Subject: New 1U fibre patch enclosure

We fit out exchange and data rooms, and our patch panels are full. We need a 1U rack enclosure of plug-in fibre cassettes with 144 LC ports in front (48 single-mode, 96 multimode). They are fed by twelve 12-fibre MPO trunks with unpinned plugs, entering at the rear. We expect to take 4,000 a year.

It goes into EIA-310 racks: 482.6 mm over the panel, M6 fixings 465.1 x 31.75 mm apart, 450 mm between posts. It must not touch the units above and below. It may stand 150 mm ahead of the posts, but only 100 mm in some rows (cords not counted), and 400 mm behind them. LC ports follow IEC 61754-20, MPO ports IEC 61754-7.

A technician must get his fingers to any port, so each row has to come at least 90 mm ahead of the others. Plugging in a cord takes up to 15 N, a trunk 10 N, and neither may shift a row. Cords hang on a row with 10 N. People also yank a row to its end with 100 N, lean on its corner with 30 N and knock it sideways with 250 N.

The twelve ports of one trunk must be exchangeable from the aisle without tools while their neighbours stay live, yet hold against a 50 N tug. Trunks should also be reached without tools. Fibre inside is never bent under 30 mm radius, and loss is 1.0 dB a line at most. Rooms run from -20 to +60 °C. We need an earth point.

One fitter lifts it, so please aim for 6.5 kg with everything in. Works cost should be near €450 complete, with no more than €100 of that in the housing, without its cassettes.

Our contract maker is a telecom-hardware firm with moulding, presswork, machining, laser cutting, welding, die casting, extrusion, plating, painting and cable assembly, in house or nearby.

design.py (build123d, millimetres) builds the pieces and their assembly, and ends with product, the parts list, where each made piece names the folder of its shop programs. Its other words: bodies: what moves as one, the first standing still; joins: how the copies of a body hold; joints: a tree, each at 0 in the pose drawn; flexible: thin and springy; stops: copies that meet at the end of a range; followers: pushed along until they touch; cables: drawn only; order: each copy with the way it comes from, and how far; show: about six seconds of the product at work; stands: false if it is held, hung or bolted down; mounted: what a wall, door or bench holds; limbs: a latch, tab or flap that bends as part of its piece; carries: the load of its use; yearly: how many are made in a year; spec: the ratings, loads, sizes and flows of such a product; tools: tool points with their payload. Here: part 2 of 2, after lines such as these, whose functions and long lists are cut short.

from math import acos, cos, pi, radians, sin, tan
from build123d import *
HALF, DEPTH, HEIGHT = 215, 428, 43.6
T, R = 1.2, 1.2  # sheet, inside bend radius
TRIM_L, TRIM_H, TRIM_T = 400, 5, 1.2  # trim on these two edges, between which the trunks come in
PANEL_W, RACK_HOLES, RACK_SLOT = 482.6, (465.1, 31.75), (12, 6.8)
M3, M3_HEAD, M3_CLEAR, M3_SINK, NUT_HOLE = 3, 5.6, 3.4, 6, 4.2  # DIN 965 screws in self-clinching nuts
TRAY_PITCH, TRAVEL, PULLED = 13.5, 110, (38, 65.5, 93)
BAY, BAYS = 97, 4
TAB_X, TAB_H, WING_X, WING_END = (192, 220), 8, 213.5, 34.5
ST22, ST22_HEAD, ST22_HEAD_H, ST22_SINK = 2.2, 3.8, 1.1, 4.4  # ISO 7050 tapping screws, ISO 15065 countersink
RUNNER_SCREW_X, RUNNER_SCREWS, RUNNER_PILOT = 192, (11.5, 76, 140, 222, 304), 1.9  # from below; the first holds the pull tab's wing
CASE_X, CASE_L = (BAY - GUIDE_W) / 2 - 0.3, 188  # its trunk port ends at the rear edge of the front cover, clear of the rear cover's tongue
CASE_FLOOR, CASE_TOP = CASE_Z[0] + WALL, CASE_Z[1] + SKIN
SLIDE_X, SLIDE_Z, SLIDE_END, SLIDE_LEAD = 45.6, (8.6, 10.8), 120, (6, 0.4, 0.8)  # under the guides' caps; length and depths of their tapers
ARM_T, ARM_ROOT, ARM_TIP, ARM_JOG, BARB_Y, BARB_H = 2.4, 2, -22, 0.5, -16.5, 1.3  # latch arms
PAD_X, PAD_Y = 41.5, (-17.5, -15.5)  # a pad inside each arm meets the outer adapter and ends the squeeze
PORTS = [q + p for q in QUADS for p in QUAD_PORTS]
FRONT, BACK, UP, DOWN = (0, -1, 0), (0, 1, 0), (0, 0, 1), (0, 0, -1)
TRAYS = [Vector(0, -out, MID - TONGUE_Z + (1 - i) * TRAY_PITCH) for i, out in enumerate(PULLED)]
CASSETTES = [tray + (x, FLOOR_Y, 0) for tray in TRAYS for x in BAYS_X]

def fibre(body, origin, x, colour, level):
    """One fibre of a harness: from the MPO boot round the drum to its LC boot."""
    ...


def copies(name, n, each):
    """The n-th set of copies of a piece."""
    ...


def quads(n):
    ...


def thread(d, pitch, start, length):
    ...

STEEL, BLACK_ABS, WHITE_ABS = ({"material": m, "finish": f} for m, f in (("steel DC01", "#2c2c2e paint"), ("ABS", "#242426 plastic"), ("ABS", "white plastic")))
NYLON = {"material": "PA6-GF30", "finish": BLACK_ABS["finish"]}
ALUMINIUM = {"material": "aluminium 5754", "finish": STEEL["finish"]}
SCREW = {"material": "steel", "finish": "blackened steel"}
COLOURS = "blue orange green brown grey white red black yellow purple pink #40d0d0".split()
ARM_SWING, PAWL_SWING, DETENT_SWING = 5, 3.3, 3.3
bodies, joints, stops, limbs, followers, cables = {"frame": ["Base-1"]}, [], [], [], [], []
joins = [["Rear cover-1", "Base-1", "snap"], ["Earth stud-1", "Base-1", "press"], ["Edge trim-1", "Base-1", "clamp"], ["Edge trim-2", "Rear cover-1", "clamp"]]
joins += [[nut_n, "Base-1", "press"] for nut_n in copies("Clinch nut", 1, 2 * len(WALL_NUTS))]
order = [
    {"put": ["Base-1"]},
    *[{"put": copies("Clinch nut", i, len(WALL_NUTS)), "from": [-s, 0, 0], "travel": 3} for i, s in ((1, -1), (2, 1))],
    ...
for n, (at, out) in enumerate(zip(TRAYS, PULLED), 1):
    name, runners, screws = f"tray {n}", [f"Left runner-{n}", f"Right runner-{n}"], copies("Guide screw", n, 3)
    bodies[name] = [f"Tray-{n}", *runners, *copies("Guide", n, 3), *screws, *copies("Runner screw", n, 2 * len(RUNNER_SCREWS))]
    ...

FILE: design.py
for n, at in enumerate(CASSETTES, 1):
    name, case_n, level = f"cassette {n}", f"Cassette base-{n}", (n - 1) // BAYS + 1
    plugs, caps, mpo = copies("LC plug", n, 12), copies("Dust plug", n, 12), [f"MPO {kind}-{n}" for kind in ("adapter", "plug", "dust cap")]
    latches = [f"latch {n}{side}" for side in "LR"]
    bodies[name] = [case_n, f"Cassette lid-{n}", *copies("MPO screw", n, 2), *quads(n), *plugs, *caps, *mpo]
    joins += [[f"Cassette lid-{n}", case_n, "snap"], [mpo[1], mpo[0], "snap"], [mpo[2], mpo[0], "press"], *[[quad_n, case_n, "snap"] for quad_n in quads(n)]]
    joins += [[names[i], quads(n)[i // 4], how] for names, how in ((plugs, "snap"), (caps, "press")) for i in range(12)]
    limbs += [{"name": latch, "of": case_n, "at": list(at + (s * (SLIDE_X - ARM_T / 2), ARM_ROOT - 0.5, (SLIDE_Z[0] + CASE_TOP) / 2)), "axis": [0, 0, -s], "range": [0, ARM_SWING],
               "box": [[min(s * (PAD_X - 0.4), s * BAY / 2), ARM_TIP - 1, SLIDE_Z[0] - 1], [max(s * (PAD_X - 0.4), s * BAY / 2), -0.1, CASE_TOP + 1]]}
              for latch, s in zip(latches, (-1, 1))]
    joints += [{"name": name, "type": "slide", "on": f"tray {level}", "moves": name, "at": list(at + (0, SLIDE_END / 2, SLIDE_Z[0])), "axis": FRONT,
                "range": [0, CASE_L + 55], "comes_out": True, "after": dict.fromkeys(latches, ARM_SWING)}]
    stops += [{"joint": name, "at": 0, "between": [case_n, copies("Guide", level, 3)[min((n - 1) % BAYS, 2)]]}]
    stops += [{"joint": latch, "at": ARM_SWING, "between": [latch, quad_n]} for latch, quad_n in zip(latches, quads(n)[::2])]
    cables += [fibre(name, at, x, colour, (i - 5.5) * 0.3) for i, (x, colour) in enumerate(zip(PORTS, COLOURS))]
    order += [{"group": name, "steps": [
        {"put": [case_n]},
        {"put": quads(n), "from": FRONT, "travel": 36},
        {"put": mpo[:1], "from": BACK, "travel": 14},
        {"put": copies("MPO screw", n, 2), "from": BACK, "travel": 22},
        {"put": plugs, "path": [[0, 15.5, 0], [0, 0, 12]]},
        {"put": [mpo[1]], "path": [[0, -15.5, 0], [0, 0, 12]]},
        {"put": [f"Cassette lid-{n}"], "from": UP, "travel": 12},
        {"put": caps, "from": FRONT, "travel": 14},
        {"put": [mpo[2]], "from": BACK, "travel": 6}]},
        {"put": [f"@{name}"], "from": FRONT, "travel": CASE_L + 120}]

product = {
    "name": "1U sliding fibre enclosure, 144 fibres",
    "yearly": 4000,
    "pieces": {
        "Base": {"folder": "base", **STEEL},
        "Front cover": {"folder": "front_cover", **ALUMINIUM},
        "Rear cover": {"folder": "rear_cover", **ALUMINIUM},
        "Ear": {"folder": "ear", **STEEL},
        "Tray": {"folder": "tray", **STEEL},
        "Rail": {"folder": "rail", "material": "acetal (POM)", "finish": "black plastic"},
        "Guide": {"folder": "guide", **BLACK_ABS},
        "Left runner": {"folder": "left_runner", **NYLON},
        "Right runner": {"folder": "right_runner", **NYLON},
        "Cassette base": {"folder": "cassette_base", **WHITE_ABS},
        "Cassette lid": {"folder": "cassette_lid", **WHITE_ABS},
        "Blue LC adapter": {"bought": "LC quad adapter, SC duplex footprint 25.6 x 9.3, clip-in for cassettes, single-mode, zirconia sleeves", "material": "PC", "finish": "#2470b4 plastic", "grams": 5},
        "Aqua LC adapter": {"bought": "LC quad adapter, SC duplex footprint 25.6 x 9.3, clip-in for cassettes, OM3, zirconia sleeves", "material": "PC", "finish": "#48dce0 plastic", "grams": 5},
        "Dust plug": {"bought": "LC adapter dust plug", "material": "LDPE", "finish": "white plastic", "grams": 0.15},
        # Twelve LC plugs and one MPO plug are bought as one harness of bend-insensitive fibre, G.657.A2 or OM3
        "LC plug": {"bought": "LC plug with short boot, end of a 12-fibre fan-out harness", "material": "PC", "finish": "#e4dcc8 plastic", "grams": 0.8},
        "MPO adapter": {"bought": "MPO adapter, full flange, opposed keys (type A)", "material": "PC", "finish": "black plastic", "grams": 2},
        "MPO plug": {"bought": "MPO plug, pinned, end of a 12-fibre fan-out harness", "material": "PC", "finish": "dark grey plastic", "grams": 3},
        "MPO dust cap": {"bought": "MPO adapter dust cap", "material": "LDPE", "finish": "black plastic", "grams": 0.5},
        "Ear screw": {"bought": "countersunk screw DIN 965 M3x6", **SCREW, "threads": thread(M3, 0.5, 1.5, 6)},
        "Rail screw": {"bought": "TAPPING 2.9x9.5", "finish": "blackened steel"},
        "Guide screw": {"bought": "TAPPING 2.2x6.5", "finish": "blackened steel"},
        "Runner screw": {"bought": "countersunk tapping screw ISO 7050 2.2x6.5", **SCREW, "threads": thread(ST22, -0.8, ST22_HEAD_H, 6.5)},
        "MPO screw": {"bought": "TAPPING 2.2x9.5", "finish": "blackened steel"},
        "Clinch nut": {"bought": "CLINCH M3", "finish": "zinc steel"},
        "Edge trim": {"bought": "self-gripping edge trim for 1.2 mm sheet, 400 long", "material": "PVC", "finish": "black plastic", "flexible": True},
        "Earth stud": {"bought": "STUD M4x12", "finish": "zinc steel"},
        "Earth washer": {"bought": "toothed lock washer DIN 6798 A M4", "material": "spring steel", "finish": "zinc steel"},
        "Earth nut": {"bought": "ISO4032 M4", "finish": "zinc steel"},
    },
    "bodies": bodies,
    "joins": joins,
    "joints": joints,
    "stops": stops,
    "limbs": limbs,
    "followers": followers,
    "cables": cables,
    "order": order + [{"put": ["Rear cover-1"], "from": BACK, "travel": 200}, {"put": ["Edge trim-2"], "path": [[0, 0, -TRIM_H], [0, 10, 0]]}],
    "show": [
        {"move": {f"tray {n}": -out for n, out in enumerate(PULLED, 1)}, "seconds": 1.2},
        {"move": {"tray 1": TRAVEL - PULLED[0]}, "seconds": 1.1},
        {"move": {"latch 2L": ARM_SWING, "latch 2R": ARM_SWING}, "seconds": 0.3},
        {"move": {"cassette 2": 120}, "seconds": 1.1},
        {"move": {"cassette 2": 0}, "seconds": 1.1},
        {"move": {"latch 2L": 0, "latch 2R": 0}, "seconds": 0.3},
        {"move": {"tray 1": 0, "tray 2": 0, "tray 3": 0}, "seconds": 1.1},
    ],
    "carries": [{"on": [f"Tray-{n}"], "newtons": 10} for n in (1, 2, 3)],  # 24 duplex patch cords hang on a tray
    "stands": False,
    "mounted": ["Ear-1", "Ear-2"],
    "spec": {
        "size": [PANEL_W, None, HEIGHT], "grams": 6000, "watts": 0,  # the mass is with twelve cassettes
        "mates": [["Ear-1", "rack 19 1U"], ["Blue LC adapter-1", "LC adapter"], ["MPO adapter-1", "MPO adapter"]],
        # A hand's full pull or push on a tray; on one that is out, a knock on the tab and a push from the side
        "loads": [{"joint": "tray 1", "newtons": 100}, {"on": "Tray-3", "newtons": 30, "way": DOWN, "at": list(TRAYS[2] + (sum(TAB_X) / 2, T / 2, TAB_H))},
                  {"on": "Tray-3", "newtons": 250, "way": [-1, 0, 0], "at": list(TRAYS[2] + (WING_X, RUNNER_SCREWS[0], T / 2))}],
        "swap": {"pull": FRONT, "grip": "Cassette base-2", "release": "latch 2L", "tools": False},  # both arms are squeezed together
    },
}
